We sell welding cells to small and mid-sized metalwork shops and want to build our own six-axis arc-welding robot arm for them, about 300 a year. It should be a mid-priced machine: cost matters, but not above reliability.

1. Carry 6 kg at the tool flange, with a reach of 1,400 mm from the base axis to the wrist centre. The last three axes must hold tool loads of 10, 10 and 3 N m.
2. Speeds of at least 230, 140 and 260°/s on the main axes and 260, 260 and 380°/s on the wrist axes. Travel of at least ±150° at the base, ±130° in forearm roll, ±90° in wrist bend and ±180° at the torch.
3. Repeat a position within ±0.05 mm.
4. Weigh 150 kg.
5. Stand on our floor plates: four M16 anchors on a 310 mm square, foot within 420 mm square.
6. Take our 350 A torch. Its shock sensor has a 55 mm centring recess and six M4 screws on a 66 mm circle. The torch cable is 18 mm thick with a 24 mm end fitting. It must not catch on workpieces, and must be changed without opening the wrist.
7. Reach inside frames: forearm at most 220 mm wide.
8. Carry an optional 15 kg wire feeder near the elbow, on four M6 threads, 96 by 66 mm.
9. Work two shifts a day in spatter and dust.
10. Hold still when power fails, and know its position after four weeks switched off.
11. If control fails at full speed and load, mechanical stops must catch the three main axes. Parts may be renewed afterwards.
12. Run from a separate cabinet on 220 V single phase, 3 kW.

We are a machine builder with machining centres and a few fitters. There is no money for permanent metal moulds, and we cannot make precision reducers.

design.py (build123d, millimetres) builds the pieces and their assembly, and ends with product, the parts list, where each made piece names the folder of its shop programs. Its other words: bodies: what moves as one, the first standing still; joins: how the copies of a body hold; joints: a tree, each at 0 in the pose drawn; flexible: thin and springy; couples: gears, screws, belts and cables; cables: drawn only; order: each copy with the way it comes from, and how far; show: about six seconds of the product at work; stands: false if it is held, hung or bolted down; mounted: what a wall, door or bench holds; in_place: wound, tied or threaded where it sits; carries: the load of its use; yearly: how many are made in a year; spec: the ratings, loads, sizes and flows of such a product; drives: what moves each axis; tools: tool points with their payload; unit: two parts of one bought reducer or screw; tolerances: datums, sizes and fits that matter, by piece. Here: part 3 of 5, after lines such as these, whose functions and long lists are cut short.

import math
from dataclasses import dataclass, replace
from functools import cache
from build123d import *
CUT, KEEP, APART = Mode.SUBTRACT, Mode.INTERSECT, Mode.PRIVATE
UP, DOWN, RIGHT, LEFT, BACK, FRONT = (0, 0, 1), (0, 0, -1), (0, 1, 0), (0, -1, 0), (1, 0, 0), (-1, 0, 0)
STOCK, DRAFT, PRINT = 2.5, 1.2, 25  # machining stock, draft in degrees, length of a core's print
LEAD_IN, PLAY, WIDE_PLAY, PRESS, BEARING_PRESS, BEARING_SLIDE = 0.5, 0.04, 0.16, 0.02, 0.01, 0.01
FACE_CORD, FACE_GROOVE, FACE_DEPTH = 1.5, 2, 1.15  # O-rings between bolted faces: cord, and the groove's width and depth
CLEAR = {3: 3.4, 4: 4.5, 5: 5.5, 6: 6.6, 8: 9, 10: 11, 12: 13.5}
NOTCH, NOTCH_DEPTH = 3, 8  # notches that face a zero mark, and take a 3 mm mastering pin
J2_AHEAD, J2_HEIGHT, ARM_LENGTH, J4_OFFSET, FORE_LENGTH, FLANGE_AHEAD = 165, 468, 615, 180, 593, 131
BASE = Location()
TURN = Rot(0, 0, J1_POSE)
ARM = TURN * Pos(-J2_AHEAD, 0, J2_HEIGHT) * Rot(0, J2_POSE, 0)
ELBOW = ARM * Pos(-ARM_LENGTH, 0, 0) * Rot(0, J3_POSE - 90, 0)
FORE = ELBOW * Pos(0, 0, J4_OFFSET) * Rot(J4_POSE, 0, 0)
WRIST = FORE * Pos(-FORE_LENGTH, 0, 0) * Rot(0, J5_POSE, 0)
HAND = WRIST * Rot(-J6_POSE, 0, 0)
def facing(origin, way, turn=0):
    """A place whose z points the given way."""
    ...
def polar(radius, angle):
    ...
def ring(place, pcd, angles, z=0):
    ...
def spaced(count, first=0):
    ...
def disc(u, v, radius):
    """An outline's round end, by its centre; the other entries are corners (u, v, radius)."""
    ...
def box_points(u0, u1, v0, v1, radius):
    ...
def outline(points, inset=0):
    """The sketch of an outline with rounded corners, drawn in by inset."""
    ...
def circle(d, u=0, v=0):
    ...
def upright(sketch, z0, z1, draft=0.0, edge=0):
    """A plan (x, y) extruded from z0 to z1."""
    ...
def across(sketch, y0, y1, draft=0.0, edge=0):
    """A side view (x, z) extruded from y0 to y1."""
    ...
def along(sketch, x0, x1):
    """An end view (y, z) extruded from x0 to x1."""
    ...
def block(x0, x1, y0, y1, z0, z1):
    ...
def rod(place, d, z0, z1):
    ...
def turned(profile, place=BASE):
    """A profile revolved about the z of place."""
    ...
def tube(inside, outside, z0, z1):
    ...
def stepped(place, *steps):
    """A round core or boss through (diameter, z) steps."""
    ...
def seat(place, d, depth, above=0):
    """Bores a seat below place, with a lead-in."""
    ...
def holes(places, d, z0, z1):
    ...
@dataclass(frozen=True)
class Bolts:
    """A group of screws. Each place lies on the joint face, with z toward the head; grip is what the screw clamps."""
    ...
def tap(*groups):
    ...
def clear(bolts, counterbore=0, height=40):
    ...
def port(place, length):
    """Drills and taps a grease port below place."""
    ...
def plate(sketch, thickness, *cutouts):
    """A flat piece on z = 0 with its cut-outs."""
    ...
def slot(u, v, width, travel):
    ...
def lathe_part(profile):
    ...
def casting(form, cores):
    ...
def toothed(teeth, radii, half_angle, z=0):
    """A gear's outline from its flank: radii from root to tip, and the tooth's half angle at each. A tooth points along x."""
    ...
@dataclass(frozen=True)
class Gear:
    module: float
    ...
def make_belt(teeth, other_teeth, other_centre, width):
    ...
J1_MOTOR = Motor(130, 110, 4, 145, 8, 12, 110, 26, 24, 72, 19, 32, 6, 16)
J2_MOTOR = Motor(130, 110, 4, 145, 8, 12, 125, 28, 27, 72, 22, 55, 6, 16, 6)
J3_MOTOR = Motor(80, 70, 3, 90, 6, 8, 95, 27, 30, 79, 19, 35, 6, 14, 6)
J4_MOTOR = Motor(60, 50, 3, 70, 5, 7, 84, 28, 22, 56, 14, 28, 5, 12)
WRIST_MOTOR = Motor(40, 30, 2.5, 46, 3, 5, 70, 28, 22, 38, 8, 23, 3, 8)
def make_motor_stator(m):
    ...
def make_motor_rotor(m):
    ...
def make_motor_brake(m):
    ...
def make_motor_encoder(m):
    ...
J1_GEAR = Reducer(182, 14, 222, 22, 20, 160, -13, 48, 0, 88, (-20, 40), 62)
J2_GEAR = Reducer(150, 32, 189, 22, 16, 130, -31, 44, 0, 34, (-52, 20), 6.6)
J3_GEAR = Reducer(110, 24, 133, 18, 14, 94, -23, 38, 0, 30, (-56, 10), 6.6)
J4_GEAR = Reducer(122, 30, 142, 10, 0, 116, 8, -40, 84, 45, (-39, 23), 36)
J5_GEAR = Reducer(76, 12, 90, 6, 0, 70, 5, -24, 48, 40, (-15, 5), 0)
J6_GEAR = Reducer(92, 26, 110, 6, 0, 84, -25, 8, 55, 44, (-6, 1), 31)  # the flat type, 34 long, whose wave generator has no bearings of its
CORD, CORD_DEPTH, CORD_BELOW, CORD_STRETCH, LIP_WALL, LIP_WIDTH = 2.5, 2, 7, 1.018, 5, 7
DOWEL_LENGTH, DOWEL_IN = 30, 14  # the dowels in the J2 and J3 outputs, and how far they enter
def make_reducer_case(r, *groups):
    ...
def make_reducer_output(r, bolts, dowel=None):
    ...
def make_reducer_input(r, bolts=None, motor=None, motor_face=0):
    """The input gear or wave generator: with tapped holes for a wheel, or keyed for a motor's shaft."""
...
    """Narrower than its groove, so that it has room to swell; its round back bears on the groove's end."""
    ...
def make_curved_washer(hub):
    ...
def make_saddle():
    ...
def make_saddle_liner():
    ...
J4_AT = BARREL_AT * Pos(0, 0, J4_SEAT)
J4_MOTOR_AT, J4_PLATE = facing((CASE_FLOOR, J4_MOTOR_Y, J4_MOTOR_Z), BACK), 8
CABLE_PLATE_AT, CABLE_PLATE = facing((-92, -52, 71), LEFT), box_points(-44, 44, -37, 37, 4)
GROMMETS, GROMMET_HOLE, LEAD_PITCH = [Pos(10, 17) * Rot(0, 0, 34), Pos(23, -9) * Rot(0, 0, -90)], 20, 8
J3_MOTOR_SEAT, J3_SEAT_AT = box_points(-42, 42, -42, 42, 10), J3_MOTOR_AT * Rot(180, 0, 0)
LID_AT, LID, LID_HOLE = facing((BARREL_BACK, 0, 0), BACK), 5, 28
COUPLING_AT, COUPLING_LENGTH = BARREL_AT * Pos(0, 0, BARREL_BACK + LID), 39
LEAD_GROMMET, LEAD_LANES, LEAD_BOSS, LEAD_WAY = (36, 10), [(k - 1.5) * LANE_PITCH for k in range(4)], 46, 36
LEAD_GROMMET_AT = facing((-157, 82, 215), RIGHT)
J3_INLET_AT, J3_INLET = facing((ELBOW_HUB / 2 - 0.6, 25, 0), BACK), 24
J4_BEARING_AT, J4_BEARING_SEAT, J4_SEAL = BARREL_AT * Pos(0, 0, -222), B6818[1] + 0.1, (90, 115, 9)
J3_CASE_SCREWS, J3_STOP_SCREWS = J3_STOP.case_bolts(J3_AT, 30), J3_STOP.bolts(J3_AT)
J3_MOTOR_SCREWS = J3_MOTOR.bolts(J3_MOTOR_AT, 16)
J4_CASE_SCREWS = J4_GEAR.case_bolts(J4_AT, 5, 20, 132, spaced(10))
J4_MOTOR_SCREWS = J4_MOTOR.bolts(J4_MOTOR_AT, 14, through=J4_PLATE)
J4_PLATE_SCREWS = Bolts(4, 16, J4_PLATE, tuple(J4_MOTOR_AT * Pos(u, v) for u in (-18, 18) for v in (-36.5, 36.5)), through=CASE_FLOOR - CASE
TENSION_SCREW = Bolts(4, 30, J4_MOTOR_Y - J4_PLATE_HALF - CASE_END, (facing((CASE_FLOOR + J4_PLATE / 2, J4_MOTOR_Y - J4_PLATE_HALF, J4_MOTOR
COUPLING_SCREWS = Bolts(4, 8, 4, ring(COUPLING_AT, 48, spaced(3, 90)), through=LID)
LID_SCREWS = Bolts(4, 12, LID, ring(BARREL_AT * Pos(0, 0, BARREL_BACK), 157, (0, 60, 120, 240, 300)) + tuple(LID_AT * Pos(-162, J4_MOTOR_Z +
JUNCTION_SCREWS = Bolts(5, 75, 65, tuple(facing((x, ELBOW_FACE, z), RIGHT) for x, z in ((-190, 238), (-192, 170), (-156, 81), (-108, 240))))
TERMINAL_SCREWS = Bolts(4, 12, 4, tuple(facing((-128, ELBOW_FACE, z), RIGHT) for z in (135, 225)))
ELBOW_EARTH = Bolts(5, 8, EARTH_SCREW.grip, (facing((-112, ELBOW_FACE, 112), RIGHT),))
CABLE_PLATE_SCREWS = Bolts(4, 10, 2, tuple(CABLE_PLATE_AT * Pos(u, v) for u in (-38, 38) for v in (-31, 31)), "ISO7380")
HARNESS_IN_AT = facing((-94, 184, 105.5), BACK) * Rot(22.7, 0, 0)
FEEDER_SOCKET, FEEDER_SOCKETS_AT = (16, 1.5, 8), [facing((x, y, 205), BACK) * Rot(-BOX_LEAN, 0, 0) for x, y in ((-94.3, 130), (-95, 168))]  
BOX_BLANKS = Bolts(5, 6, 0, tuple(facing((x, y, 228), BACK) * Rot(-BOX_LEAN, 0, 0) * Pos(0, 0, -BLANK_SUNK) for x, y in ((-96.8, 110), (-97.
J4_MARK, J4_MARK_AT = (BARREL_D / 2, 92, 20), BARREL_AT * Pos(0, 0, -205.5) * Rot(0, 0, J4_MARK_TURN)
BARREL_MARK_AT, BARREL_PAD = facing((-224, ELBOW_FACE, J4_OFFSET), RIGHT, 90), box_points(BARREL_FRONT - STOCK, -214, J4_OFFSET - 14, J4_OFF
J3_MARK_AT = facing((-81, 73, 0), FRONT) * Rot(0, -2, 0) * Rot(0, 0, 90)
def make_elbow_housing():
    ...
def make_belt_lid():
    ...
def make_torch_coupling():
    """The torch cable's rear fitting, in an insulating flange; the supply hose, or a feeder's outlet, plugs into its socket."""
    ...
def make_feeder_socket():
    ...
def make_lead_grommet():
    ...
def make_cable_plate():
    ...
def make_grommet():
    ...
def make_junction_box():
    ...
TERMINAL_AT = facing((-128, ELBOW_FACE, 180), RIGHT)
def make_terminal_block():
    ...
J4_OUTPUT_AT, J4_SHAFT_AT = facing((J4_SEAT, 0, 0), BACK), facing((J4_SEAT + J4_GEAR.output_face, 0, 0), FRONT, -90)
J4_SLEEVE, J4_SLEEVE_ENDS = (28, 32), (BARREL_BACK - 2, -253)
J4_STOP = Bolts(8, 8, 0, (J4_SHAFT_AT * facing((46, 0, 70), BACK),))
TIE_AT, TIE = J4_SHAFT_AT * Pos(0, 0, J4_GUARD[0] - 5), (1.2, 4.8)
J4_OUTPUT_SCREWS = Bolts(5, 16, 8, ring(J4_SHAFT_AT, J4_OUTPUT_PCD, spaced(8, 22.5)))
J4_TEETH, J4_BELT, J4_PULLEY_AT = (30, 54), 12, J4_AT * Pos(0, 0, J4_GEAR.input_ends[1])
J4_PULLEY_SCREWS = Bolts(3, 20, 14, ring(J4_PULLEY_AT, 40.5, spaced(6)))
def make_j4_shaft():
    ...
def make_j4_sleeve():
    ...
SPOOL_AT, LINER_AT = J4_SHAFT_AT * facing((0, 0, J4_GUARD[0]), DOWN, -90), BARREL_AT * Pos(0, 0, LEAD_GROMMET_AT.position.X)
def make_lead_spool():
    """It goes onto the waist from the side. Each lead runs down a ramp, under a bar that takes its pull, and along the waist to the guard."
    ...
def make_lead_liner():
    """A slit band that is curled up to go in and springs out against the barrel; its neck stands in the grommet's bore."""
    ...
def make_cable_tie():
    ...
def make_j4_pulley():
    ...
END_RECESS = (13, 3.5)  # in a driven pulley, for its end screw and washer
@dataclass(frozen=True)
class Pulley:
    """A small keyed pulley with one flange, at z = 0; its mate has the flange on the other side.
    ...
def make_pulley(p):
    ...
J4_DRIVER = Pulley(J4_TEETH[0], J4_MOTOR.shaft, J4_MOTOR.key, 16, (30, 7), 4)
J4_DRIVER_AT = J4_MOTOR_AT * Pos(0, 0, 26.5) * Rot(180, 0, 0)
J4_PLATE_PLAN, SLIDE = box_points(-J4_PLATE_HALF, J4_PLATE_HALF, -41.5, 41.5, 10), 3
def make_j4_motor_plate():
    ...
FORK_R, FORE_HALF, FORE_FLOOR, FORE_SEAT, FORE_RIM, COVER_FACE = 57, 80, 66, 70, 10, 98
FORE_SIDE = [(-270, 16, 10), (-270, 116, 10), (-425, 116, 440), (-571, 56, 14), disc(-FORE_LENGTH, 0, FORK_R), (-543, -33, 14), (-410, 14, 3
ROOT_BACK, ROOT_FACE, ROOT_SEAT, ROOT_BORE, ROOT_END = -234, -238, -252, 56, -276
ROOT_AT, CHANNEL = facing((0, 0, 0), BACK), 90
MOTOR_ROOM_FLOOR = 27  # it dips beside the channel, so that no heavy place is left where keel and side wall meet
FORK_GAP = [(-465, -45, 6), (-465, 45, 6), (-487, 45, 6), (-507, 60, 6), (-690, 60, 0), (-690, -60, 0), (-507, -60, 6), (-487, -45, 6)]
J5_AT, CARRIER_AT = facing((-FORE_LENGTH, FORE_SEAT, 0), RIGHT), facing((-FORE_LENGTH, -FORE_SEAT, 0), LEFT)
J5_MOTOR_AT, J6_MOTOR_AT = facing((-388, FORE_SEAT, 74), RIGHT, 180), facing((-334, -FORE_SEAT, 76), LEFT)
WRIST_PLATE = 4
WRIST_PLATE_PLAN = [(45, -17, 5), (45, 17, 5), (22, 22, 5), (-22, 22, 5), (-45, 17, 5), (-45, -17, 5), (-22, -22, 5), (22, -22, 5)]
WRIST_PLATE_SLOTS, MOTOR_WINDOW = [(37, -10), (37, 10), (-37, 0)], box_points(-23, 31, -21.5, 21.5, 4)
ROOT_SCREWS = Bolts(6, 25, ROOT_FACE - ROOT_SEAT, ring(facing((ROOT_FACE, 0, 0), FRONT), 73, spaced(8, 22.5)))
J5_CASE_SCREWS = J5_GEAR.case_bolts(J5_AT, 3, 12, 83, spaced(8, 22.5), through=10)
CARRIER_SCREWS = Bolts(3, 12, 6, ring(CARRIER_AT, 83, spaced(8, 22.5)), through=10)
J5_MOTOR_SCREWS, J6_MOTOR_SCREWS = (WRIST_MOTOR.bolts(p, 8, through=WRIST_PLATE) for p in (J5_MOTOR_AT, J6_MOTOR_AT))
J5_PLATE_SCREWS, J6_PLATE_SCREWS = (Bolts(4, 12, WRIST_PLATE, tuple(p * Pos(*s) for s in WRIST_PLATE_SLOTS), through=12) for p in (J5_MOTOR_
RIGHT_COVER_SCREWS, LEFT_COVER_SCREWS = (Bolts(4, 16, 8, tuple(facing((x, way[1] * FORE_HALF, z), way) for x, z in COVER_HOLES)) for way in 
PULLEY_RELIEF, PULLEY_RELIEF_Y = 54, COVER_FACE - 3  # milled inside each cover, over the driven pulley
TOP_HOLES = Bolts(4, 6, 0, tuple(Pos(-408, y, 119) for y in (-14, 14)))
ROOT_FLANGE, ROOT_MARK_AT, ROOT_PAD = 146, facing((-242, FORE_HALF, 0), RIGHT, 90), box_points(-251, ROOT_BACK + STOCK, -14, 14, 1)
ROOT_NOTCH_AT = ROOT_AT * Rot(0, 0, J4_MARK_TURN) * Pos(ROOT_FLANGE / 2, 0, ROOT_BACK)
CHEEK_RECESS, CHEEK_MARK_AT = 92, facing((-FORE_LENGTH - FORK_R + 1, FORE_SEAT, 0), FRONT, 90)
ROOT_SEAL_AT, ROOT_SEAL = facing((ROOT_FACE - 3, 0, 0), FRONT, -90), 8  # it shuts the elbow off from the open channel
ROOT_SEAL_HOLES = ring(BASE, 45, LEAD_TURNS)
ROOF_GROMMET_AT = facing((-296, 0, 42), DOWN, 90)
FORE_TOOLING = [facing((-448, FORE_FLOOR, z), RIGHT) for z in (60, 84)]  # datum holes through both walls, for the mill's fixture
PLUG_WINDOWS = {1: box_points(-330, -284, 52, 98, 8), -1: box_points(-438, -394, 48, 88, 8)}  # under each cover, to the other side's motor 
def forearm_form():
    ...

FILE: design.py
@cache
def forearm_cores():
    rough = 2 * STOCK
    with BuildPart() as sides:
        add(across(outline(FORE_SIDE, 5) & outline(box_points(-458, -250, MOTOR_ROOM_FLOOR, 130, 0)), -58, 58))
        holes([ROOT_AT], CHANNEL + 12, -470, -240)
        for motor, s in ((J5_MOTOR_AT, 1), (J6_MOTOR_AT, -1)):
            pads = [motor * upright(outline(box_points(-52, 52, -60, 60, 0)), -10, STOCK), block(-700, -545, 0, s * (FORE_SEAT + STOCK), -80, 80)]
            add(across(outline(FORE_SIDE, FORE_RIM), s * FORE_FLOOR, s * (FORE_HALF + 25)).cut(*pads))
            add([motor * upright(outline(MOTOR_WINDOW), -20, 8), across(outline(PLUG_WINDOWS[s]), s * 50, s * FORE_HALF)])
        add(rod(ROOF_GROMMET_AT, LEAD_GROMMET[0], -20, 12))
        add(upright(outline(FORK_GAP), -90, 135))
        add(along(outline([(CHANNEL / 2, -90, 0), disc(0, 0, CHANNEL / 2), (-CHANNEL / 2, -90, 0)]), -475, ROOT_END))
        add(stepped(ROOT_AT, (CHANNEL - 1, ROOT_END - 20), (CHANNEL - 1, ROOT_SEAT - STOCK), (ROOT_BORE - rough, ROOT_SEAT - STOCK), (ROOT_BORE - rough, ROOT_BACK + STOCK), (172, ROOT_BACK + STOCK), (172, ROOT_BACK + 30)))
        add(rod(J5_AT, J5_GEAR.pilot - rough, -2 * FORE_SEAT - 10, 10))
    return [sides.part]


def make_forearm():
    with BuildPart() as part:
        add(casting(forearm_form(), forearm_cores()))
        add(block(-700, ROOT_BACK, -FORE_HALF, FORE_HALF, -100, 150), mode=KEEP)
        seat(facing((ROOT_BACK, 0, 0), BACK), B6818[0] + PLAY, ROOT_BACK - ROOT_FACE)
        holes([ROOT_AT], ROOT_BORE, ROOT_SEAT - 5, ROOT_BACK)
        holes([ROOT_AT], CHANNEL - 3, ROOT_SEAT - 5, ROOT_SEAT)
        clear(ROOT_SCREWS)
        holes([ROOT_NOTCH_AT], NOTCH, -NOTCH_DEPTH, 0)
        holes(FORE_TOOLING, CLEAR[6], -2 * FORE_FLOOR, 0)
        add(CHEEK_MARK_AT * block(-25, 25, -12, 12, 0, 5), mode=CUT)
        for cheek, motor in ((J5_AT, J5_MOTOR_AT), (CARRIER_AT, J6_MOTOR_AT)):
            holes([cheek], CHEEK_RECESS, 0, 12)
            seat(cheek, J5_GEAR.pilot, 11)
            add(motor * upright(outline(WRIST_PLATE_PLAN, -2), 0, 12), mode=CUT)
        tap(J5_CASE_SCREWS, CARRIER_SCREWS, J5_PLATE_SCREWS, J6_PLATE_SCREWS, RIGHT_COVER_SCREWS, LEFT_COVER_SCREWS, TOP_HOLES)
    return part.part


def make_root_seal():
    return plate(circle(ROOT_BORE + 0.8), ROOT_SEAL, circle(J4_SLEEVE[1] - 0.6), *(p * circle(WRIST_LEAD) for p in ROOT_SEAL_HOLES))


@cache
def cover_form():
    rim, bevel = FORE_HALF - STOCK, 89
    with BuildPart() as part:
        add(across(outline(FORE_SIDE, 0.3), rim, bevel, DRAFT))
        add(across(outline(FORE_SIDE, 0.3 + (bevel - rim) * math.tan(math.radians(DRAFT))), bevel, COVER_FACE, 38))
        fillet(part.edges().filter_by(Plane.XZ).group_by(Axis.Y)[1], 6)
    return part.part


def cover_core():
    return across(outline(FORE_SIDE, FORE_RIM + 1), FORE_HALF - STOCK - PRINT, COVER_FACE - 3.5)


def make_right_cover():
    with BuildPart() as part:
        add(casting(cover_form(), [cover_core()]))
        add(block(-700, -200, 0, FORE_HALF, -100, 150), mode=CUT)
        holes([facing((-FORE_LENGTH, PULLEY_RELIEF_Y, 0), LEFT)], PULLEY_RELIEF, 0, STOCK)
        clear(RIGHT_COVER_SCREWS, 8)
    return part.part


def make_left_cover():
    with BuildPart() as part:
        add(make_right_cover())
        mirror(about=Plane.XZ, mode=Mode.REPLACE)
    return part.part


def make_wrist_motor_plate():
    with BuildPart() as part:
        add(plate(outline(WRIST_PLATE_PLAN), WRIST_PLATE, circle(WRIST_MOTOR.pilot), *(slot(*s, CLEAR[4], SLIDE) for s in WRIST_PLATE_SLOTS)))
        tap(J6_MOTOR_SCREWS.seen_from(J6_MOTOR_AT))
    return part.part


WRIST_PULLEY, WRIST_BELT = Pulley(20, WRIST_MOTOR.shaft, WRIST_MOTOR.key, 13, (22, -6), 3), 9
J5_PULLEY, J6_PULLEY = Pulley(30, 10, 3, 13), Pulley(20, 10, 3, 13)
PULLEY_IN, PULLEY_OUT = Pos(0, 0, 9.5), Pos(0, 0, 23.5) * Rot(180, 0, 0)  # flange toward the arm, or toward the cover
SHAFT_SHOULDER, SHAFT_END, PULLEY_KEY = 10.5, 19.7, 8  # of the two driven shafts, from the cheeks' seats
KEY_SEAT = slot(0, 0, J6_PULLEY.key, PULLEY_KEY - J6_PULLEY.key)
KEY_AT = facing((J6_PULLEY.key_top - J6_PULLEY.key, 0, (SHAFT_SHOULDER + SHAFT_END) / 2), BACK, 90)
END_WASHER_AT = PULLEY_OUT * facing((0, 0, END_RECESS[1]), DOWN)
END_SCREW = Bolts(4, 8, END_WASHER_AT.position.Z + LARGE_WASHER[2] - SHAFT_END, (Pos(0, 0, SHAFT_END),), "ISO7380")


def make_pulley_key():
    return plate(KEY_SEAT, J6_PULLEY.key)


def make_j5_input():
    with BuildPart() as part:
        add(make_reducer_input(J5_GEAR))
        add([stepped(BASE, (14, 0), (14, SHAFT_SHOULDER), (J5_PULLEY.bore, SHAFT_SHOULDER), (J5_PULLEY.bore, SHAFT_END, 0.3)), KEY_AT * make_pulley_key()])
        holes(END_SCREW.places, END_SCREW.size, -END_SCREW.depth, 0)
    return part.part


CARRIER_BORE = B6806[1] + 0.06  # right through: the bearing finds its own place and line, and is then set with retaining compound
CARRIER = [(CARRIER_BORE, -4, LEAD_IN), (J5_GEAR.pilot - PLAY, -4, LEAD_IN), (J5_GEAR.pilot - PLAY, 0), (J5_GEAR.flange, 0), (J5_GEAR.flange, CARRIER_SCREWS.grip, LEAD_IN),
           (50, CARRIER_SCREWS.grip), (50, 9, LEAD_IN), (CARRIER_BORE, 9)]


def make_bearing_carrier():
    with BuildPart() as part:
        add(turned(CARRIER))
        clear(CARRIER_SCREWS.seen_from(CARRIER_AT))
    return part.part


# ================================================================ wrist, J6 and torch
HOUSING_D, HOUSING_BACK, HOUSING_FRONT, GEAR_FLOOR = 112, -66, -114, -75
J6_PINION, J6_WHEEL = Gear(1, 20, 8, 0.08), Gear(1, 46, 8, 0.08)
LAY_Y, MITRE_BACK, MITRE_ROOM, MITRE_TEETH = -J6_WHEEL.module * (J6_PINION.teeth + J6_WHEEL.teeth) / 2, 18, 32, 20
WRIST_RIGHT, WRIST_LEFT, WRIST_BORE, DISC_INNER = FORE_SEAT + J5_GEAR.output_face, -58, 34, 36
LAY_BORE = B6901[1] + BEARING_SLIDE
J6_AT, LAY_AT = facing((HOUSING_FRONT, 0, 0), FRONT), facing((0, LAY_Y, 0), FRONT)
TRUNNION_AT, DISC_AT = facing((0, WRIST_LEFT, 0), LEFT), facing((0, WRIST_RIGHT, 0), RIGHT)
WRIST_J5_AT = facing((0, FORE_SEAT, 0), RIGHT)
J5_OUTPUT_SCREWS = J5_GEAR.output_bolts(WRIST_J5_AT, 4, 16, WRIST_RIGHT - DISC_INNER, 60, (45, 90, 135, -45, -90, -135))
TRUNNION_SCREWS = Bolts(3, 10, 4, ring(TRUNNION_AT, 40, spaced(4, 45)))
J6_CASE_SCREWS = J6_GEAR.case_bolts(J6_AT, 4, 14, 101, spaced(12, 15))
KEEPER_SCREWS = Bolts(3, 6, KEEPER_WASHER[2], tuple(facing((GEAR_FLOOR, y, s * z), FRONT) for y, z in ((LAY_Y, 15), (0, 23)) for s in (-1, 1)), "ISO7380")
J6_SLEEVE_AT, J6_SLEEVE_FLANGE = facing((GEAR_FLOOR, 0, 0), FRONT), 39
J6_MARK_TURN = 100
J6_MARK, J6_MARK_AT = (HOUSING_D / 2, 62, 18), facing((-92, 0, 0), BACK, J6_MARK_TURN)
HOUSING_BLANK = Bolts(4, 4, -4, (facing((-107, 0, 0), BACK, 120) * facing((HOUSING_D / 2 - 0.1, 0, 0), BACK),), "ISO4026", through=4)  # a thread for a dial gauge's holder
HOUSING_NOTCH_AT = J6_AT * Pos(*polar(HOUSING_D / 2, -J6_MARK_TURN))
DISC_FACE, WRIST_MARK_AT = 140, facing((-59.5, WRIST_RIGHT, 0), RIGHT, 90)
GEAR_PORTS_AT, GEAR_PORT = [facing((23.6, -40, 0), BACK), facing((-82, 0, 0.2 - HOUSING_D / 2), DOWN)], 13  # to the mitre gears and the spur gears
FLANGE_AT, FLANGE_D, TOOL_PCD = J6_AT * Pos(0, 0, J6_GEAR.output_face), 78, 66
FLANGE_HEIGHT = FLANGE_AHEAD + HOUSING_FRONT - J6_GEAR.output_face
J6_OUTPUT_SCREWS = J6_GEAR.output_bolts(J6_AT, 4, 12, FLANGE_HEIGHT - 4.5, TOOL_PCD, spaced(6, 30))
TOOL_AT = FLANGE_AT * Pos(0, 0, FLANGE_HEIGHT)
TORCH_SCREWS = Bolts(4, 25, 18, ring(TOOL_AT, TOOL_PCD, spaced(6)), through=FLANGE_HEIGHT)
TOOL_DOWEL = TOOL_AT * Pos(*polar(TOOL_PCD / 2, 15))
FLANGE_NOTCH_AT = Pos(*polar(FLANGE_D / 2, -J6_MARK_TURN), FLANGE_HEIGHT)
J6_SEAL, J6_SEAL_SEAT, TOOL_BORE = (28, 35, 4), 2.5, 45  # the seal sits in the flange and runs on the sleeve; it keeps the grease in the reducer and the gear room
TOOL_FLANGE = [(J6_GEAR.spigot, 0, LEAD_IN), (FLANGE_D, 0, LEAD_IN), (FLANGE_D, FLANGE_HEIGHT, LEAD_IN), (55 - PLAY, FLANGE_HEIGHT), (55 - PLAY, FLANGE_HEIGHT + 3, LEAD_IN),
               (TOOL_BORE, FLANGE_HEIGHT + 3, LEAD_IN), (TOOL_BORE, FLANGE_HEIGHT - 1.5), (30, FLANGE_HEIGHT - 1.5), (30, J6_SEAL_SEAT + J6_SEAL[2]), (J6_SEAL[1], J6_SEAL_SEAT + J6_SEAL[2]),
               (J6_SEAL[1], J6_SEAL_SEAT, LEAD_IN), (J6_GEAR.spigot, J6_SEAL_SEAT)]  # 55 spigot, 45 H7 bore, six M4


@cache
def wrist_form():
    axis = facing((0, 0, 0), BACK)
    with BuildPart() as part:
        arm = outline([(50, DISC_INNER - STOCK, 0), (50, WRIST_RIGHT + STOCK + 1, 0), (-80, WRIST_RIGHT + STOCK + 1, 0), (-80, 26, 0), (-48, DISC_INNER - STOCK, 30)])
        add([upright(arm, 0, z, DRAFT) for z in (50, -50)])
        add(across(outline([disc(0, 0, 42), (-78, 24, 3), (-78, -24, 3)]), 0, 60), mode=KEEP)
        add(stepped(axis, (HOUSING_D, HOUSING_FRONT - STOCK), (HOUSING_D, HOUSING_BACK - 8), (HOUSING_D - 6, HOUSING_BACK - 4), (20, HOUSING_BACK + 2)))
        add(stepped(TRUNNION_AT, (16, -43), (42, -40), (48, -36), (48, STOCK)))
        add(rod(LAY_AT, 33, 0, -HOUSING_BACK + 8))
        add(stepped(facing((0, -45, 0), FRONT), (14, 42), (23, 50), (23, 66), (28, 70), (28, -HOUSING_FRONT + STOCK)))  # slimmer where it sweeps under the raw cheek, to pass it by 3.5
    return part.part


def wrist_cores():
    rough = 2 * STOCK
    return [stepped(J6_AT, (WRIST_BORE - rough, -62), (WRIST_BORE - rough, HOUSING_FRONT - GEAR_FLOOR + STOCK), (J6_GEAR.pilot - rough, HOUSING_FRONT - GEAR_FLOOR + STOCK),
                    (J6_GEAR.pilot - rough, STOCK), (HOUSING_D + 16, STOCK), (HOUSING_D + 16, 30)),
            stepped(TRUNNION_AT, (MITRE_ROOM - rough, -35), (MITRE_ROOM - rough, STOCK), (52, STOCK), (52, 30))]


def make_wrist_body():
    with BuildPart() as part:
        add(casting(wrist_form(), wrist_cores()))
        holes([J6_AT], 140, 0, 5)
        seat(J6_AT, J6_GEAR.pilot, GEAR_FLOOR - HOUSING_FRONT)
        holes([J6_AT], WRIST_BORE, -52, 0)
        holes([J6_SLEEVE_AT], J6_SLEEVE_FLANGE + 0.3, -2, 0)
        holes([LAY_AT], 22, 8, -GEAR_FLOOR)
        holes([LAY_AT], LAY_BORE, MITRE_BACK, -GEAR_FLOOR)
        holes([TRUNNION_AT], 56, 0, 5)
        seat(TRUNNION_AT, MITRE_ROOM, 38)
        holes([DISC_AT], DISC_FACE, 0, 12)
        seat(DISC_AT, J5_GEAR.spigot, 3)
        clear(J5_OUTPUT_SCREWS, 8, 6)
        holes([HOUSING_NOTCH_AT], NOTCH, -NOTCH_DEPTH, 0)
        for place in GEAR_PORTS_AT:
            port(place, GEAR_PORT)
        tap(J6_CASE_SCREWS, KEEPER_SCREWS, TRUNNION_SCREWS, HOUSING_BLANK)
    return part.part


# the J6 drive through the wrist
TRUNNION_JOURNAL, INPUT_JOURNAL, PINION_JOURNAL = (bearing[0] + BEARING_PRESS / 2 for bearing in (B6806, B6800, B6901))  # k5
TRUNNION_BORE = B6800[1] + BEARING_SLIDE  # H7: only the rings that turn are pressed
INPUT_BEARINGS, END_FLOAT = (-7, 14), 0.1  # along the trunnion, either side of its web
TRUNNION = [(TRUNNION_BORE, -8, 0.3), (MITRE_ROOM - PLAY, -8, LEAD_IN), (MITRE_ROOM - PLAY, 0), (48, 0), (48, TRUNNION_SCREWS.grip, LEAD_IN), (33, TRUNNION_SCREWS.grip), (33, 12), (TRUNNION_JOURNAL, 12),
            (TRUNNION_JOURNAL, 19, LEAD_IN), (TRUNNION_BORE, 19, 0.3), (TRUNNION_BORE, INPUT_BEARINGS[1] - END_FLOAT), (16, INPUT_BEARINGS[1] - END_FLOAT),
            (16, INPUT_BEARINGS[0] + B6800[2]), (TRUNNION_BORE, INPUT_BEARINGS[0] + B6800[2])]
MITRE_AT, MITRE_BORE, MITRE_PIN, MITRE_PIN_AT = facing((0, LAY_Y, 0), LEFT), 6, (2, 14), facing((0, 0, 14.5), BACK)
INPUT_SEAT = FORE_SEAT + LAY_Y  # where the left cheek's seat lies along the input shaft
INPUT_COLLAR = LAY_Y - WRIST_LEFT + INPUT_BEARINGS[1] + B6800[2]
INPUT_SHAFT = [(0, 8), (MITRE_BORE - PRESS, 8, 0.3), (MITRE_BORE - PRESS, MITRE_BACK), (INPUT_JOURNAL, MITRE_BACK, 0.3), (INPUT_JOURNAL, INPUT_COLLAR), (12.5, INPUT_COLLAR), (12.5, INPUT_SEAT + SHAFT_SHOULDER),
               (J6_PULLEY.bore, INPUT_SEAT + SHAFT_SHOULDER), (J6_PULLEY.bore, INPUT_SEAT + SHAFT_END, 0.3), (0, INPUT_SEAT + SHAFT_END)]
INPUT_KEY_AT, INPUT_END_SCREW = Pos(0, 0, INPUT_SEAT) * KEY_AT, END_SCREW.seen_from(Pos(0, 0, -INPUT_SEAT))
SPUR_Z = -GEAR_FLOOR + 3.5
PINION_SHAFT = [(0, 8), (MITRE_BORE - PRESS, 8, 0.3), (MITRE_BORE - PRESS, MITRE_BACK), (PINION_JOURNAL, MITRE_BACK, 0.3), (PINION_JOURNAL, -GEAR_FLOOR), (15, -GEAR_FLOOR), (15, SPUR_Z),
                (J6_PINION.tip, SPUR_Z), (J6_PINION.tip, SPUR_Z + J6_PINION.width), (0, SPUR_Z + J6_PINION.width)]
SPACER = [(20, 0), (B6901[1] - 0.1, 0, 0.3), (B6901[1] - 0.1, -GEAR_FLOOR - MITRE_BACK - 2 * B6901[2], 0.3), (20, -GEAR_FLOOR - MITRE_BACK - 2 * B6901[2])]
# The ring gear runs on the fixed sleeve in two bearings, and carries the wave generator on a slip spigot and six screws.
# The bearings lie between its shoulder and a snap ring, which take the wave generator's thrust either way.
RING_GEAR_AT, RING_HUB, RING_BORE, RING_SEAT, RING_WAY = facing((-SPUR_Z, 0, 0), FRONT), 43, B6706[1] - BEARING_PRESS / 2, 21, 29
RING_LENGTH = -HOUSING_FRONT + J6_GEAR.input_ends[0] - SPUR_Z
RING_GEAR = [(RING_BORE, 0, 0.3), (J6_WHEEL.tip, 0), (J6_WHEEL.tip, J6_WHEEL.width), (RING_HUB, J6_WHEEL.width), (RING_HUB, RING_LENGTH, 0.3), (J6_GEAR.bore - PLAY, RING_LENGTH),
             (J6_GEAR.bore - PLAY, RING_LENGTH + 2, 0.3), (RING_WAY, RING_LENGTH + 2), (RING_WAY, RING_SEAT + 0.5), (34, RING_SEAT + 0.5), (34, RING_SEAT), (RING_BORE, RING_SEAT)]
RING_SCREWS = Bolts(3, 12, J6_GEAR.input_ends[1] - J6_GEAR.input_ends[0], ring(RING_GEAR_AT, 37, spaced(6), RING_LENGTH))
SNAP_RING, SNAP_GROOVE_D, SNAP_GROOVE, RING_BEARING = (2.3, 1.5), 38.2, 1.6, 3  # snap ring SB 37: width and thickness, and its groove; where the rear bearing begins
RING_STACK = RING_SEAT - RING_BEARING
RING_SPACER = tube(34, B6706[1] - 0.1, 0, RING_STACK - 2 * B6706[2])
SLEEVE_JOURNAL, SLEEVE_SHOULDER, SLEEVE_END = B6706[0] - PRESS, SPUR_Z + GEAR_FLOOR + RING_BEARING, FLANGE_AHEAD + GEAR_FLOOR - 1.5
J6_SLEEVE = [(31.5, -9), (WRIST_BORE - PLAY, -9, LEAD_IN), (WRIST_BORE - PLAY, -2), (J6_SLEEVE_FLANGE, -2), (J6_SLEEVE_FLANGE, 0), (32, 0), (32, SLEEVE_SHOULDER), (SLEEVE_JOURNAL, SLEEVE_SHOULDER),
             (SLEEVE_JOURNAL, SLEEVE_SHOULDER + RING_STACK, 0.3), (J6_SEAL[0], SLEEVE_SHOULDER + RING_STACK), (J6_SEAL[0], SLEEVE_END, LEAD_IN),
             (25, SLEEVE_END, 0.3), (25, 2), (27, -5)]  # its mouth is flared for the torch cable, whose end fitting of 24 mm passes


def make_j6_sleeve():
    return lathe_part(J6_SLEEVE)


def make_trunnion():
    with BuildPart() as part:
        add(turned(TRUNNION))
        clear(TRUNNION_SCREWS.seen_from(TRUNNION_AT))
    return part.part


def make_input_shaft():
    with BuildPart() as part:
        add(turned(INPUT_SHAFT))
        add(INPUT_KEY_AT * make_pulley_key(), mode=CUT)
        tap(INPUT_END_SCREW)
        holes([MITRE_PIN_AT], MITRE_PIN[0] - PRESS, -5, 5)
    return part.part


def make_pinion_shaft():
    with BuildPart() as part:
        add(turned(PINION_SHAFT))
        J6_PINION.cut_teeth(SPUR_Z)
        holes([MITRE_PIN_AT], MITRE_PIN[0] - PRESS, -5, 5)
    return part.part


def make_bearing_spacer():
    return lathe_part(SPACER)

def make_ring_gear():
    with BuildPart() as part:
        add(turned(RING_GEAR))
        holes([BASE], SNAP_GROOVE_D, RING_BEARING - SNAP_GROOVE, RING_BEARING)
        J6_WHEEL.cut_teeth(0)
        tap(RING_SCREWS.seen_from(RING_GEAR_AT))
    return part.part


def make_ring_spacer():
    return lathe_part(RING_SPACER)


def make_snap_ring():
    width, thickness = SNAP_RING
    with BuildPart() as part:
        add(turned(tube(SNAP_GROOVE_D - 2 * width, SNAP_GROOVE_D, -thickness, 0)))
        add(block(0, SNAP_GROOVE_D, -3, 3, -thickness, 0), mode=CUT)  # its gap
    return part.part


def make_mitre_gear():
    """Module 1, its cone's apex at the origin."""
    base = math.asin(math.sin(math.pi / 4) * math.cos(math.radians(20)))
    involute = lambda a: math.acos(math.cos(a) / math.cos(base)) / math.sin(base) - math.acos(math.tan(base) / math.tan(a)) if a > base else 0
    half = lambda r, z: math.degrees(math.pi / (2 * MITRE_TEETH) - 0.006 + involute(math.pi / 4) - involute(math.atan(r / z)))
    cones = [math.tan(math.radians(a)) for a in (39.8, 41.8, 43.5, 45, 47, 49)]
    with BuildPart() as part:
        add(Solid.make_loft([toothed(MITRE_TEETH, [z * t for t in cones], lambda r: half(r, z), z) for z in (6, 12)], ruled=True))
        add(turned([(0, 8), (12.8, 8), (16, 6.4), (22, 9), (17, 11.5), (0, 11.5)]), mode=KEEP)
        add(stepped(BASE, (15, 11), (15, MITRE_BACK - 1), (12.5, MITRE_BACK - 1), (12.5, MITRE_BACK)))
        holes([BASE], MITRE_BORE, 0, MITRE_BACK)
        holes([MITRE_PIN_AT], MITRE_PIN[0] - PRESS, -9, 9)
    return part.part


def make_j6_input():
    with BuildPart() as part:
        add(make_reducer_input(J6_GEAR))
        clear(RING_SCREWS.seen_from(J6_AT))
    return part.part


def make_tool_flange():
    with BuildPart() as part:
        add(turned(TOOL_FLANGE))
        clear(J6_OUTPUT_SCREWS.seen_from(FLANGE_AT), 8)
        holes([FLANGE_AT.inverse() * TOOL_DOWEL], 4 - PRESS, -FLANGE_HEIGHT, 0)
        holes([FLANGE_NOTCH_AT], NOTCH, -FLANGE_HEIGHT, 0)
        tap(TORCH_SCREWS.seen_from(FLANGE_AT))
    return part.part


# the torch, from the tool flange along z
SENSOR, COLLAR, HOLDER, NUT_END, NECK_D, NECK_BEND, NECK_ANGLE, NECK_LENGTH = 49, 94, 127, 146, 18, 160, 26, 165
TIP_AT = Pos(0, 0, NECK_BEND) * Rot(NECK_ANGLE, 0, 0) * Pos(0, 0, NECK_LENGTH)


def make_shock_sensor():
    with BuildPart() as part:
        add(stepped(BASE, (FLANGE_D - 2, 0), (FLANGE_D - 2, 23, 1), (50, 23), (50, 44, 2), (44, 44), (44, SENSOR)))
        add(stepped(facing((0, 0, 39), FRONT), (7, 20), (7, 29, 0.5)))  # the head of its adjusting screw
        holes([BASE], 55, 0, 3.5)
        holes([BASE], 29, 0, 20)
        holes([BASE], 10, 20, SENSOR)
        holes([TOOL_AT.inverse() * TOOL_DOWEL], 4.1, 0, 6)
        clear(TORCH_SCREWS.seen_from(TOOL_AT), 8)
    return part.part


def make_torch_collar():
    with BuildPart() as part:
        add(stepped(BASE, (41, SENSOR), (41, 70), (39, 71), (41, 72), (41, COLLAR, 1)))
        add([upright(outline(box_points(-10, 10, 12, 28, 2)), z, z + 19) for z in (SENSOR + 2, 73)])
        holes([BASE], 10, SENSOR, COLLAR)
    return part.part


def make_torch_holder():
    return lathe_part([(10, COLLAR), (38, COLLAR), (38, 109, 1.5), (32, 109), (32, 114), (35, 114), (35, 120, 1), (28, 120), (28, HOLDER), (10, HOLDER)])


def make_torch_nut():
    with BuildPart() as part:
        with BuildSketch(Plane.XY.offset(HOLDER)):
            RegularPolygon(16, 6, major_radius=False, rotation=30)
        extrude(amount=NUT_END - HOLDER)
        holes([facing((-16, 0, HOLDER + z), FRONT) for z in (6, 13)], 4, -2, 0)  # over the neck's two set screws
        add(turned([(NECK_D, HOLDER), (37.5, HOLDER, 2.5), (37.5, NUT_END, 2.5), (NECK_D, NUT_END)]), mode=KEEP)
    return part.part


def make_torch_neck():
    with BuildPart() as part:
        with BuildLine() as path:
            FilletPolyline((0, 0, HOLDER), (0, 0, NECK_BEND), TIP_AT.position, radius=45)
        with BuildSketch(Plane.XY.offset(HOLDER)):
            Circle(NECK_D / 2)
            Circle(5, mode=CUT)
        sweep(path=path.line)
        add(turned([(1.4, -30), (10.5, -30), (10.5, -24), (7, -22), (7, 0), (4, 4), (1.4, 4)], TIP_AT))
    return part.part


# ================================================================ screws: name: (group, link frame, body)
# Cap screws are of class 10.9, those of the J2 and J3 outputs 12.9; screws go in with medium thread-locking compound
# Covers without a gasket, the trunnion, the J6 sleeve, the J6 reducer and the tool flange close on flange sealant
# Grease goes through each main reducer from end to end: J1 from the nipple on the rear plate up to the vent under the hood,
# J2 and J3 from the fill plug on the motor's side to the vent in the arm's hub. The wrist's two gear rooms have a fill plug each
# The J2 and J3 input gears are held on their motors' shafts by an end screw and come out with the motor, but are drawn as part of the reducer
J2_END_SCREW = Bolts(6, 35, J2_SEAT + J2_GEAR.input_ends[1] - J2_MOTOR.shaft_length, (J2_MOTOR_AT * Pos(0, 0, J2_MOTOR.shaft_length),))
J3_END_SCREW = Bolts(6, 50, J3_SEAT + J3_GEAR.input_ends[1] - J3_MOTOR.shaft_length, (J3_MOTOR_AT * Pos(0, 0, J3_MOTOR.shaft_length),))
INPUT_SEAT_AT = WRIST * MITRE_AT * Pos(0, 0, INPUT_SEAT)
SCREWS = {
    "Bottom screw": (BOTTOM_SCREWS, BASE, "base"),
    "Deck screw": (DECK_SCREWS, BASE, "base"),
    "J1 case screw": (J1_CASE_SCREWS, BASE, "base"),
    "J1 motor screw": (J1_MOTOR_SCREWS, BASE, "base"),
    "Stop screw": (STOP_SCREWS, BASE, "base"),
    "Panel screw": (PANEL_SCREWS, BASE, "base"),
    "Name plate screw": (NAME_SCREWS, BASE, "base"),
    "Connector screw": (POWER_SCREWS, BASE, "base"),
    "Socket screw": (SOCKET_SCREWS, BASE, "base"),
    "Battery lid screw": (HATCH_SCREWS, BASE, "base"),
    "Earth screw": (EARTH_SCREW, BASE, "base"),
    "Board screw": (BOARD_SCREWS, BASE, "base"),
    "Clamp screw": (CLAMP_SCREWS, BASE, "base"),
    "Centre gear screw": (J1_WHEEL_SCREWS, BASE, "j1 input"),
    "Pinion set screw": (PINION_SET, PINION_AT, "j1 rotor"),
    "J1 output screw": (J1_OUTPUT_SCREWS, TURN, "turntable"),
    "Tube screw": (TUBE_SCREWS, TURN, "turntable"),
    "J1 grease plug": (J1_VENT, TURN, "turntable"),
    "Turntable screw": (TABLE_SCREWS, TURN, "turntable"),
    "J2 case screw": (J2_CASE_SCREWS, TURN, "turntable"),
    "J2 stop screw": (J2_STOP_SCREWS, TURN, "turntable"),
    "Clip screw": (CLIP_SCREW, TURN, "turntable"),
    "Eyebolt hole screw": (SHOULDER_EYE, TURN, "turntable"),
    "J2 motor screw": (J2_MOTOR_SCREWS, TURN, "turntable"),
    "Turntable earth screw": (TABLE_EARTH, TURN, "turntable"),
    "Cap screw": (CAP_SCREWS, TURN, "turntable"),
    "Long hood screw": (HOOD_FRONT_SCREWS, TURN, "turntable"),
    "Short hood screw": (HOOD_BACK_SCREWS, TURN, "turntable"),
    "Gland plate screw": (GLAND_PLATE_SCREWS, TURN, "turntable"),
    "J2 shaft screw": (J2_END_SCREW, TURN, "j2 rotor"),
    "J2 output screw": (J2_HUB.bolts, ARM, "lower arm"),
    "J3 output screw": (J3_HUB.bolts, ARM, "lower arm"),
    "J2 buffer screw": (J2_HUB.buffer_screws, ARM, "lower arm"),
    "J3 buffer screw": (J3_HUB.buffer_screws, ARM, "lower arm"),
    "J2 grease plug": (J2_HUB.vent, ARM, "lower arm"),
    "J3 grease plug": (J3_HUB.vent, ARM, "lower arm"),
    "Saddle screw": (SADDLE_SCREWS, ARM, "lower arm"),
    "Blanking screw": (SPARE_SCREWS, ARM, "lower arm"),
    "J3 case screw": (J3_CASE_SCREWS, ELBOW, "elbow"),
    "J3 stop screw": (J3_STOP_SCREWS, ELBOW, "elbow"),
    "J3 motor screw": (J3_MOTOR_SCREWS, ELBOW, "elbow"),
    "J4 case screw": (J4_CASE_SCREWS, ELBOW, "elbow"),
    "J4 motor screw": (J4_MOTOR_SCREWS, ELBOW, "elbow"),
    "J4 plate screw": (J4_PLATE_SCREWS, ELBOW, "elbow"),
    "Tension screw": (TENSION_SCREW, ELBOW, "elbow"),
    "Lid screw": (LID_SCREWS, ELBOW, "elbow"),
    "Coupling screw": (COUPLING_SCREWS, ELBOW, "elbow"),
    "Junction box screw": (JUNCTION_SCREWS, ELBOW, "elbow"),
    "Box blanking screw": (BOX_BLANKS, ELBOW, "elbow"),
    "Terminal screw": (TERMINAL_SCREWS, ELBOW, "elbow"),
    "Elbow earth screw": (ELBOW_EARTH, ELBOW, "elbow"),
    "Cable plate screw": (CABLE_PLATE_SCREWS, ELBOW, "elbow"),
    "J3 shaft screw": (J3_END_SCREW, ELBOW, "j3 rotor"),
    "J4 pulley screw": (J4_PULLEY_SCREWS, ELBOW, "j4 input"),
    "J4 set screw": (J4_DRIVER.set_screw, ELBOW * J4_DRIVER_AT, "j4 rotor"),
    "J4 output screw": (J4_OUTPUT_SCREWS, FORE, "forearm"),
    "J4 stop screw": (J4_STOP, FORE, "forearm"),
    "Root screw": (ROOT_SCREWS, FORE, "forearm"),
    "J5 case screw": (J5_CASE_SCREWS, FORE, "forearm"),
    "Carrier screw": (CARRIER_SCREWS, FORE, "forearm"),
    "J5 motor screw": (J5_MOTOR_SCREWS, FORE, "forearm"),
    "J6 motor screw": (J6_MOTOR_SCREWS, FORE, "forearm"),
    "J5 plate screw": (J5_PLATE_SCREWS, FORE, "forearm"),
    "J6 plate screw": (J6_PLATE_SCREWS, FORE, "forearm"),
    "Right cover screw": (RIGHT_COVER_SCREWS, FORE, "forearm"),
    "Left cover screw": (LEFT_COVER_SCREWS, FORE, "forearm"),
    "J5 motor set screw": (WRIST_PULLEY.set_screw, FORE * J5_MOTOR_AT * PULLEY_IN, "j5 rotor"),
    "J6 motor set screw": (WRIST_PULLEY.set_screw, FORE * J6_MOTOR_AT * PULLEY_IN, "j6 rotor"),
    "J5 pulley screw": (END_SCREW, FORE * J5_AT, "j5 input"),
    "J6 pulley screw": (END_SCREW, INPUT_SEAT_AT, "j6 shaft"),
    "J5 output screw": (J5_OUTPUT_SCREWS, WRIST, "wrist"),
    "Trunnion screw": (TRUNNION_SCREWS, WRIST, "wrist"),
    "Wrist blanking screw": (HOUSING_BLANK, WRIST, "wrist"),
    "Keeper screw": (KEEPER_SCREWS, WRIST, "wrist"),
    "J6 case screw": (J6_CASE_SCREWS, WRIST, "wrist"),
    "Ring gear screw": (RING_SCREWS, WRIST, "j6 input"),
    "J6 output screw": (J6_OUTPUT_SCREWS, HAND, "hand"),
    "Torch screw": (TORCH_SCREWS, HAND, "hand"),
}


def screws(name):
    bolts, frame, _ = SCREWS[name]
    return [frame * p * Pos(0, 0, bolts.grip + bolts.length * (bolts.standard == "ISO4026")) * make_screw(bolts.standard, bolts.size, bolts.length) for p in bolts.places]


def copies(part, places):
    return [p * part for p in places]


def belt_between(place, other, teeth, other_teeth, width, z):
    centre = (place.inverse() * other).position
    return place * Pos(0, 0, z) * make_belt(teeth, other_teeth, (centre.X, centre.Y), width)


def seal_place(r):
    return Pos(0, 0, r.flange_height + r.nose - LIP_WIDTH)


O_RING_AT, IN_GROOVE, QUARTER = Pos(0, 0, -CORD_BELOW), Pos(0, 0, -FACE_DEPTH / 2), Rot(0, 0, 90)
LUGS_AT = [EARTH_SCREW.places[0], TURN * TABLE_EARTH.places[0], ELBOW * ELBOW_EARTH.places[0]]
J1_STATOR_AT, J4_STATOR_AT = J1_MOTOR_AT * QUARTER, J4_MOTOR_AT * QUARTER.inverse()
WRIST_MOTORS_AT = [FORE * J5_MOTOR_AT, FORE * J6_MOTOR_AT]
INPUT_BEARINGS_AT = [WRIST * TRUNNION_AT * Pos(0, 0, z) for z in INPUT_BEARINGS]
LAY_BEARINGS_AT = [WRIST * LAY_AT * Pos(0, 0, z) for z in (MITRE_BACK, -GEAR_FLOOR - B6901[2])]
RING_BEARINGS_AT = [WRIST * RING_GEAR_AT * Pos(0, 0, z) for z in (RING_BEARING, RING_SEAT - B6706[2])]
TRUNNION_BEARING_AT, TORCH_AT = WRIST * TRUNNION_AT * Pos(0, 0, 12), HAND * TOOL_AT
MITRES_AT = [WRIST * MITRE_AT, WRIST * LAY_AT * Rot(0, 0, 180 / MITRE_TEETH)]
J4_SEAL_AT = ELBOW * J4_BEARING_AT * Pos(0, 0, -J4_SEAL[2] - 0.5)
J2_STOP_AT, J3_STOP_AT = TURN * J2_AT * J2_STOP.seat, ELBOW * J3_AT * J3_STOP.seat
FILL_PLUGS_AT = [TURN * J2_INLET_AT, ELBOW * J3_INLET_AT, *(WRIST * p for p in GEAR_PORTS_AT)]
ZERO_MARKS = [(TURN * J2_MARK_AT, "Turntable"), *((ARM * p, "Lower arm") for p in ARM_MARKS_AT), (ELBOW * J3_MARK_AT, "Elbow housing"),
              (ELBOW * BARREL_MARK_AT, "Elbow housing"), (FORE * ROOT_MARK_AT, "Forearm"), (FORE * CHEEK_MARK_AT, "Forearm"), (WRIST * WRIST_MARK_AT, "Wrist body")]  # in pairs, J2 to J5

if __name__ == "__main__":
    assembly = Compound(children=[
        BASE * make_base(),  # Base-1
        BOTTOM_AT * make_bottom_plate(),  # Bottom plate-1
        NAME_AT * make_name_plate(),  # Name plate-1
        STOP_AT * make_stop_block(),  # Stop block-1
        BUFFER_AT * make_stop_pin(),  # Stop pin-1
        BUFFER_AT * make_buffer(),  # Stop buffer-1
        PANEL_AT * Pos(0, 0, -GASKET_DEPTH) * make_panel_gasket(),  # Panel gasket-1
        HATCH_AT * make_battery_gasket(),  # Battery gasket-1
        BATTERY_LID_AT * make_battery_lid(),  # Battery lid-1
        PANEL_AT * make_connector_plate(),  # Connector plate-1
        POWER_AT * make_power_connector(),  # Power connector-1
        SIGNAL_AT * make_round_socket(SIGNAL_CUTOUT),  # Encoder socket-1
        WELD_AT * make_round_socket(WELD_CUTOUT),  # Welding socket-1
        *copies(make_earth_lug(), LUGS_AT),  # Earth lug
        *copies(make_standoff(STANDOFF_STUDS, STANDOFF), STANDOFF_STUDS.places),  # Standoff
        *copies(make_standoff(PILLAR_STUDS, PILLAR), PILLAR_STUDS.places),  # Clamp pillar
        CLAMP_AT * make_cable_clamp(),  # Cable clamp-1
        NIPPLE_AT * make_grease_nipple(),  # Grease nipple-1

        J1_INLET_AT * make_grease_elbow(),  # Grease elbow-1
        BOARD_AT * Pos(0, 0, STANDOFF) * make_battery_board(),  # Battery board-1
        DECK_AT * make_deck(),  # Deck-1
        DECK_AT * Pos(0, 0, J1_GEAR_FLOOR - TUBE_SEAL[2]) * make_lip_seal(*TUBE_SEAL),  # Tube seal-1
        *copies(make_washer(*DECK_WASHER), [p * Pos(0, 0, DECK_TOP - LEDGE) for p in DECK_SCREWS.places]),  # Deck washer
        *copies(make_washer(*SEALING_WASHER), [TURN * J1_VENT.places[0], *(ARM * h.vent.places[0] for h in HUBS)]),  # Sealing washer
        *copies(make_fill_plug(), FILL_PLUGS_AT),  # Fill plug
        *copies(make_face_ring(J1_MOTOR.pilot), [J1_SEAT_AT * IN_GROOVE, TURN * J2_SEAT_AT * IN_GROOVE]),  # Large motor O-ring
        J1_STATOR_AT * make_motor_stator(J1_MOTOR),  # J1 stator-1
        J1_MOTOR_AT * make_motor_rotor(J1_MOTOR),  # J1 rotor-1
        J1_STATOR_AT * make_motor_brake(J1_MOTOR),  # J1 brake-1
        J1_STATOR_AT * make_motor_encoder(J1_MOTOR),  # J1 encoder-1
        PINION_AT * make_j1_pinion(),  # J1 pinion-1
        J1_WHEEL_AT * make_centre_gear(),  # Centre gear-1
        DECK_AT * make_reducer_case(J1_GEAR, J1_CASE_SCREWS.seen_from(DECK_AT)),  # J1 reducer case-1
        DECK_AT * make_reducer_input(J1_GEAR, J1_WHEEL_SCREWS.seen_from(DECK_AT)),  # J1 reducer input-1
        TURN * DECK_AT * make_reducer_output(J1_GEAR, J1_OUTPUT_SCREWS.seen_from(DECK_AT)),  # J1 reducer output-1
        DECK_AT * seal_place(J1_GEAR) * make_reducer_seal(J1_GEAR),  # J1 oil seal-1
        DECK_AT * O_RING_AT * make_o_ring(J1_GEAR),  # J1 O-ring-1
        TURN * SLEW_AT * make_slew_plate(),  # Slew plate-1
        TURN * facing((0, 0, SLEW_Z), DOWN) * IN_GROOVE * make_face_ring(SLEW_O_RING),  # J1 output O-ring-1
        TURN * TUBE_AT * IN_GROOVE * make_face_ring(TUBE_SEAL[0]),  # Tube O-ring-1
        *copies(make_washer(*LARGE_WASHER), [TURN * p * Pos(0, 0, TUBE_FLANGE) for p in TUBE_SCREWS.places]),  # Tube washer
        TURN * TUBE_AT * make_cable_tube(),  # Cable tube-1
        TURN * TUBE_AT * make_cable_sleeve(),  # Cable sleeve-1
        TURN * make_turntable(),  # Turntable-1
        *copies(make_washer(*TABLE_WASHER), [TURN * p * Pos(0, 0, TABLE_SEAT) for p in TABLE_SCREWS.places]),  # Turntable washer
        TURN * CLIP_SCREW.places[0] * make_lead_clip(),  # Lead clip-1
        TURN * make_motor_cap(),  # Motor cap-1
        TURN * make_hood(),  # Hood-1
        TURN * GLAND_PLATE_AT * make_gland_plate(),  # Gland plate-1
        TURN * GLAND_PLATE_AT * Pos(0, 0, 8) * make_gland(*HOSE_GLAND),  # Hose gland-1
        *copies(make_gland(*HARNESS_GLAND), [TURN * HARNESS_OUT_AT, ELBOW * HARNESS_IN_AT]),  # Harness gland
        TURN * J1_MARK_AT * make_curved_mark(*J1_MARK),  # J1 zero mark-1
        *copies(make_zero_mark(), [place for place, _ in ZERO_MARKS]),  # Zero mark
        TURN * J2_MOTOR_AT * make_motor_stator(J2_MOTOR),  # J2 stator-1
        TURN * J2_MOTOR_AT * make_motor_rotor(J2_MOTOR),  # J2 rotor-1
        TURN * J2_MOTOR_AT * make_motor_brake(J2_MOTOR),  # J2 brake-1
        TURN * J2_MOTOR_AT * make_motor_encoder(J2_MOTOR),  # J2 encoder-1
        TURN * J2_AT * make_reducer_case(J2_GEAR, J2_CASE_SCREWS.seen_from(J2_AT), J2_STOP.bolts(BASE)),  # J2 reducer case-1
        J2_STOP_AT * make_stop_sector(J2_STOP),  # J2 stop-1
        *copies(make_stop_buffer(J2_HUB), [ARM * p for p in J2_HUB.buffers_at]),  # J2 buffer
        TURN * J2_AT * make_reducer_input(J2_GEAR, motor=J2_MOTOR, motor_face=-J2_SEAT),  # J2 reducer input-1
        ARM * ARM_J2_AT * make_reducer_output(J2_GEAR, J2_HUB.bolts.seen_from(ARM_J2_AT), ARM_J2_AT.inverse() * J2_HUB.dowel),  # J2 reducer output-1
        ARM * J2_HUB.dowel * Pos(0, 0, -DOWEL_IN) * make_diamond_pin(J2_HUB.size),  # J2 dowel-1
        TURN * J2_AT * seal_place(J2_GEAR) * make_reducer_seal(J2_GEAR),  # J2 oil seal-1
        TURN * J2_AT * O_RING_AT * make_o_ring(J2_GEAR),  # J2 O-ring-1
        ARM * make_lower_arm(),  # Lower arm-1
        ARM * J2_HUB.level(J2_HUB.face, LEFT) * IN_GROOVE * make_face_ring(J2_HUB.o_ring),  # J2 output O-ring-1
        ARM * J3_HUB.level(J3_HUB.face, LEFT) * IN_GROOVE * make_face_ring(J3_HUB.o_ring),  # J3 output O-ring-1
        *copies(make_curved_washer(J2_HUB), [ARM * J2_HUB.level(J2_HUB.floor) * Rot(0, 0, a) for a in spaced(3, 90)]),  # J2 curved washer
        *copies(make_curved_washer(J3_HUB), [ARM * J3_HUB.level(J3_HUB.floor) * Rot(0, 0, a) for a in spaced(3, 90)]),  # J3 curved washer
        *copies(make_saddle(), [ARM * p for p in SADDLES_AT]),  # Saddle
        *copies(make_saddle_liner(), [ARM * p for p in SADDLES_AT]),  # Saddle liner
        ELBOW * make_elbow_housing(),  # Elbow housing-1
        ELBOW * J3_SEAT_AT * IN_GROOVE * make_face_ring(J3_MOTOR.pilot),  # J3 motor O-ring-1
        ELBOW * J3_MOTOR_AT * make_motor_stator(J3_MOTOR),  # J3 stator-1
        ELBOW * J3_MOTOR_AT * make_motor_rotor(J3_MOTOR),  # J3 rotor-1
        ELBOW * J3_MOTOR_AT * make_motor_brake(J3_MOTOR),  # J3 brake-1
        ELBOW * J3_MOTOR_AT * make_motor_encoder(J3_MOTOR),  # J3 encoder-1
        ELBOW * J3_AT * make_reducer_case(J3_GEAR, J3_CASE_SCREWS.seen_from(J3_AT), J3_STOP.bolts(BASE)),  # J3 reducer case-1
        J3_STOP_AT * make_stop_sector(J3_STOP),  # J3 stop-1
        *copies(make_stop_buffer(J3_HUB), [ARM * p for p in J3_HUB.buffers_at]),  # J3 buffer
        ELBOW * J3_MOTOR_AT * Pos(0, 0, J3_SEAT) * make_reducer_input(J3_GEAR, motor=J3_MOTOR, motor_face=-J3_SEAT),  # J3 reducer input-1
        ARM * ARM_J3_AT * make_reducer_output(J3_GEAR, J3_HUB.bolts.seen_from(ARM_J3_AT), ARM_J3_AT.inverse() * J3_HUB.dowel),  # J3 reducer output-1
        ARM * J3_HUB.dowel * Pos(0, 0, -DOWEL_IN) * make_diamond_pin(J3_HUB.size),  # J3 dowel-1
        ELBOW * J3_AT * seal_place(J3_GEAR) * make_reducer_seal(J3_GEAR),  # J3 oil seal-1
        ELBOW * J3_AT * O_RING_AT * make_o_ring(J3_GEAR),  # J3 O-ring-1
        ELBOW * LID_AT * make_belt_lid(),  # Belt lid-1
        ELBOW * COUPLING_AT * make_torch_coupling(),  # Torch coupling-1
        ELBOW * CABLE_PLATE_AT * make_cable_plate(),  # Cable plate-1
        *copies(make_grommet(), [ELBOW * CABLE_PLATE_AT * p for p in GROMMETS]),  # Grommet
        ELBOW * make_junction_box(),  # Junction box-1
        *copies(make_feeder_socket(), [ELBOW * p for p in FEEDER_SOCKETS_AT]),  # Feeder socket
        *copies(make_lead_grommet(), [ELBOW * LEAD_GROMMET_AT, FORE * ROOF_GROMMET_AT]),  # Lead grommet
        ELBOW * TERMINAL_AT * make_terminal_block(),  # Terminal block-1
        ELBOW * J4_MARK_AT * make_curved_mark(*J4_MARK),  # J4 zero mark-1
        ELBOW * J4_MOTOR_AT * make_j4_motor_plate(),  # J4 motor plate-1
        ELBOW * J4_STATOR_AT * make_motor_stator(J4_MOTOR),  # J4 stator-1
        ELBOW * J4_MOTOR_AT * make_motor_rotor(J4_MOTOR),  # J4 rotor-1
        ELBOW * J4_STATOR_AT * make_motor_brake(J4_MOTOR),  # J4 brake-1
        ELBOW * J4_STATOR_AT * make_motor_encoder(J4_MOTOR),  # J4 encoder-1
        ELBOW * J4_DRIVER_AT * make_pulley(J4_DRIVER),  # J4 motor pulley-1
        ELBOW * J4_PULLEY_AT * make_j4_pulley(),  # J4 pulley-1
        belt_between(ELBOW * J4_MOTOR_AT, ELBOW * J4_AT, *J4_TEETH, J4_BELT, 12.2),  # J4 belt-1
        ELBOW * J4_AT * make_reducer_case(J4_GEAR, J4_CASE_SCREWS.seen_from(J4_AT)),  # J4 reducer case-1
        ELBOW * J4_AT * make_reducer_input(J4_GEAR, J4_PULLEY_SCREWS.seen_from(J4_AT)),  # J4 wave generator-1
        FORE * J4_OUTPUT_AT * make_reducer_output(J4_GEAR, J4_OUTPUT_SCREWS.seen_from(J4_OUTPUT_AT)),  # J4 reducer output-1
        FORE * J4_SHAFT_AT * make_j4_shaft(),  # J4 shaft-1
        FORE * facing((J4_SLEEVE_ENDS[0], 0, 0), FRONT) * make_j4_sleeve(),  # J4 sleeve-1
        FORE * SPOOL_AT * make_lead_spool(),  # Lead spool-1
        ELBOW * LINER_AT * make_lead_liner(),  # Lead liner-1
        FORE * TIE_AT * make_cable_tie(),  # Cable tie-1
        ELBOW * J4_BEARING_AT * make_inner_ring(B6818),  # J4 bearing inner ring-1
        ELBOW * J4_BEARING_AT * make_outer_ring(B6818),  # J4 bearing outer ring-1
        J4_SEAL_AT * make_lip_seal(*J4_SEAL),  # J4 oil seal-1
        FORE * make_forearm(),  # Forearm-1
        FORE * ROOT_SEAL_AT * make_root_seal(),  # Root seal-1
        FORE * make_right_cover(),  # Right cover-1
        FORE * make_left_cover(),  # Left cover-1
        *copies(make_wrist_motor_plate(), WRIST_MOTORS_AT),  # Wrist motor plate
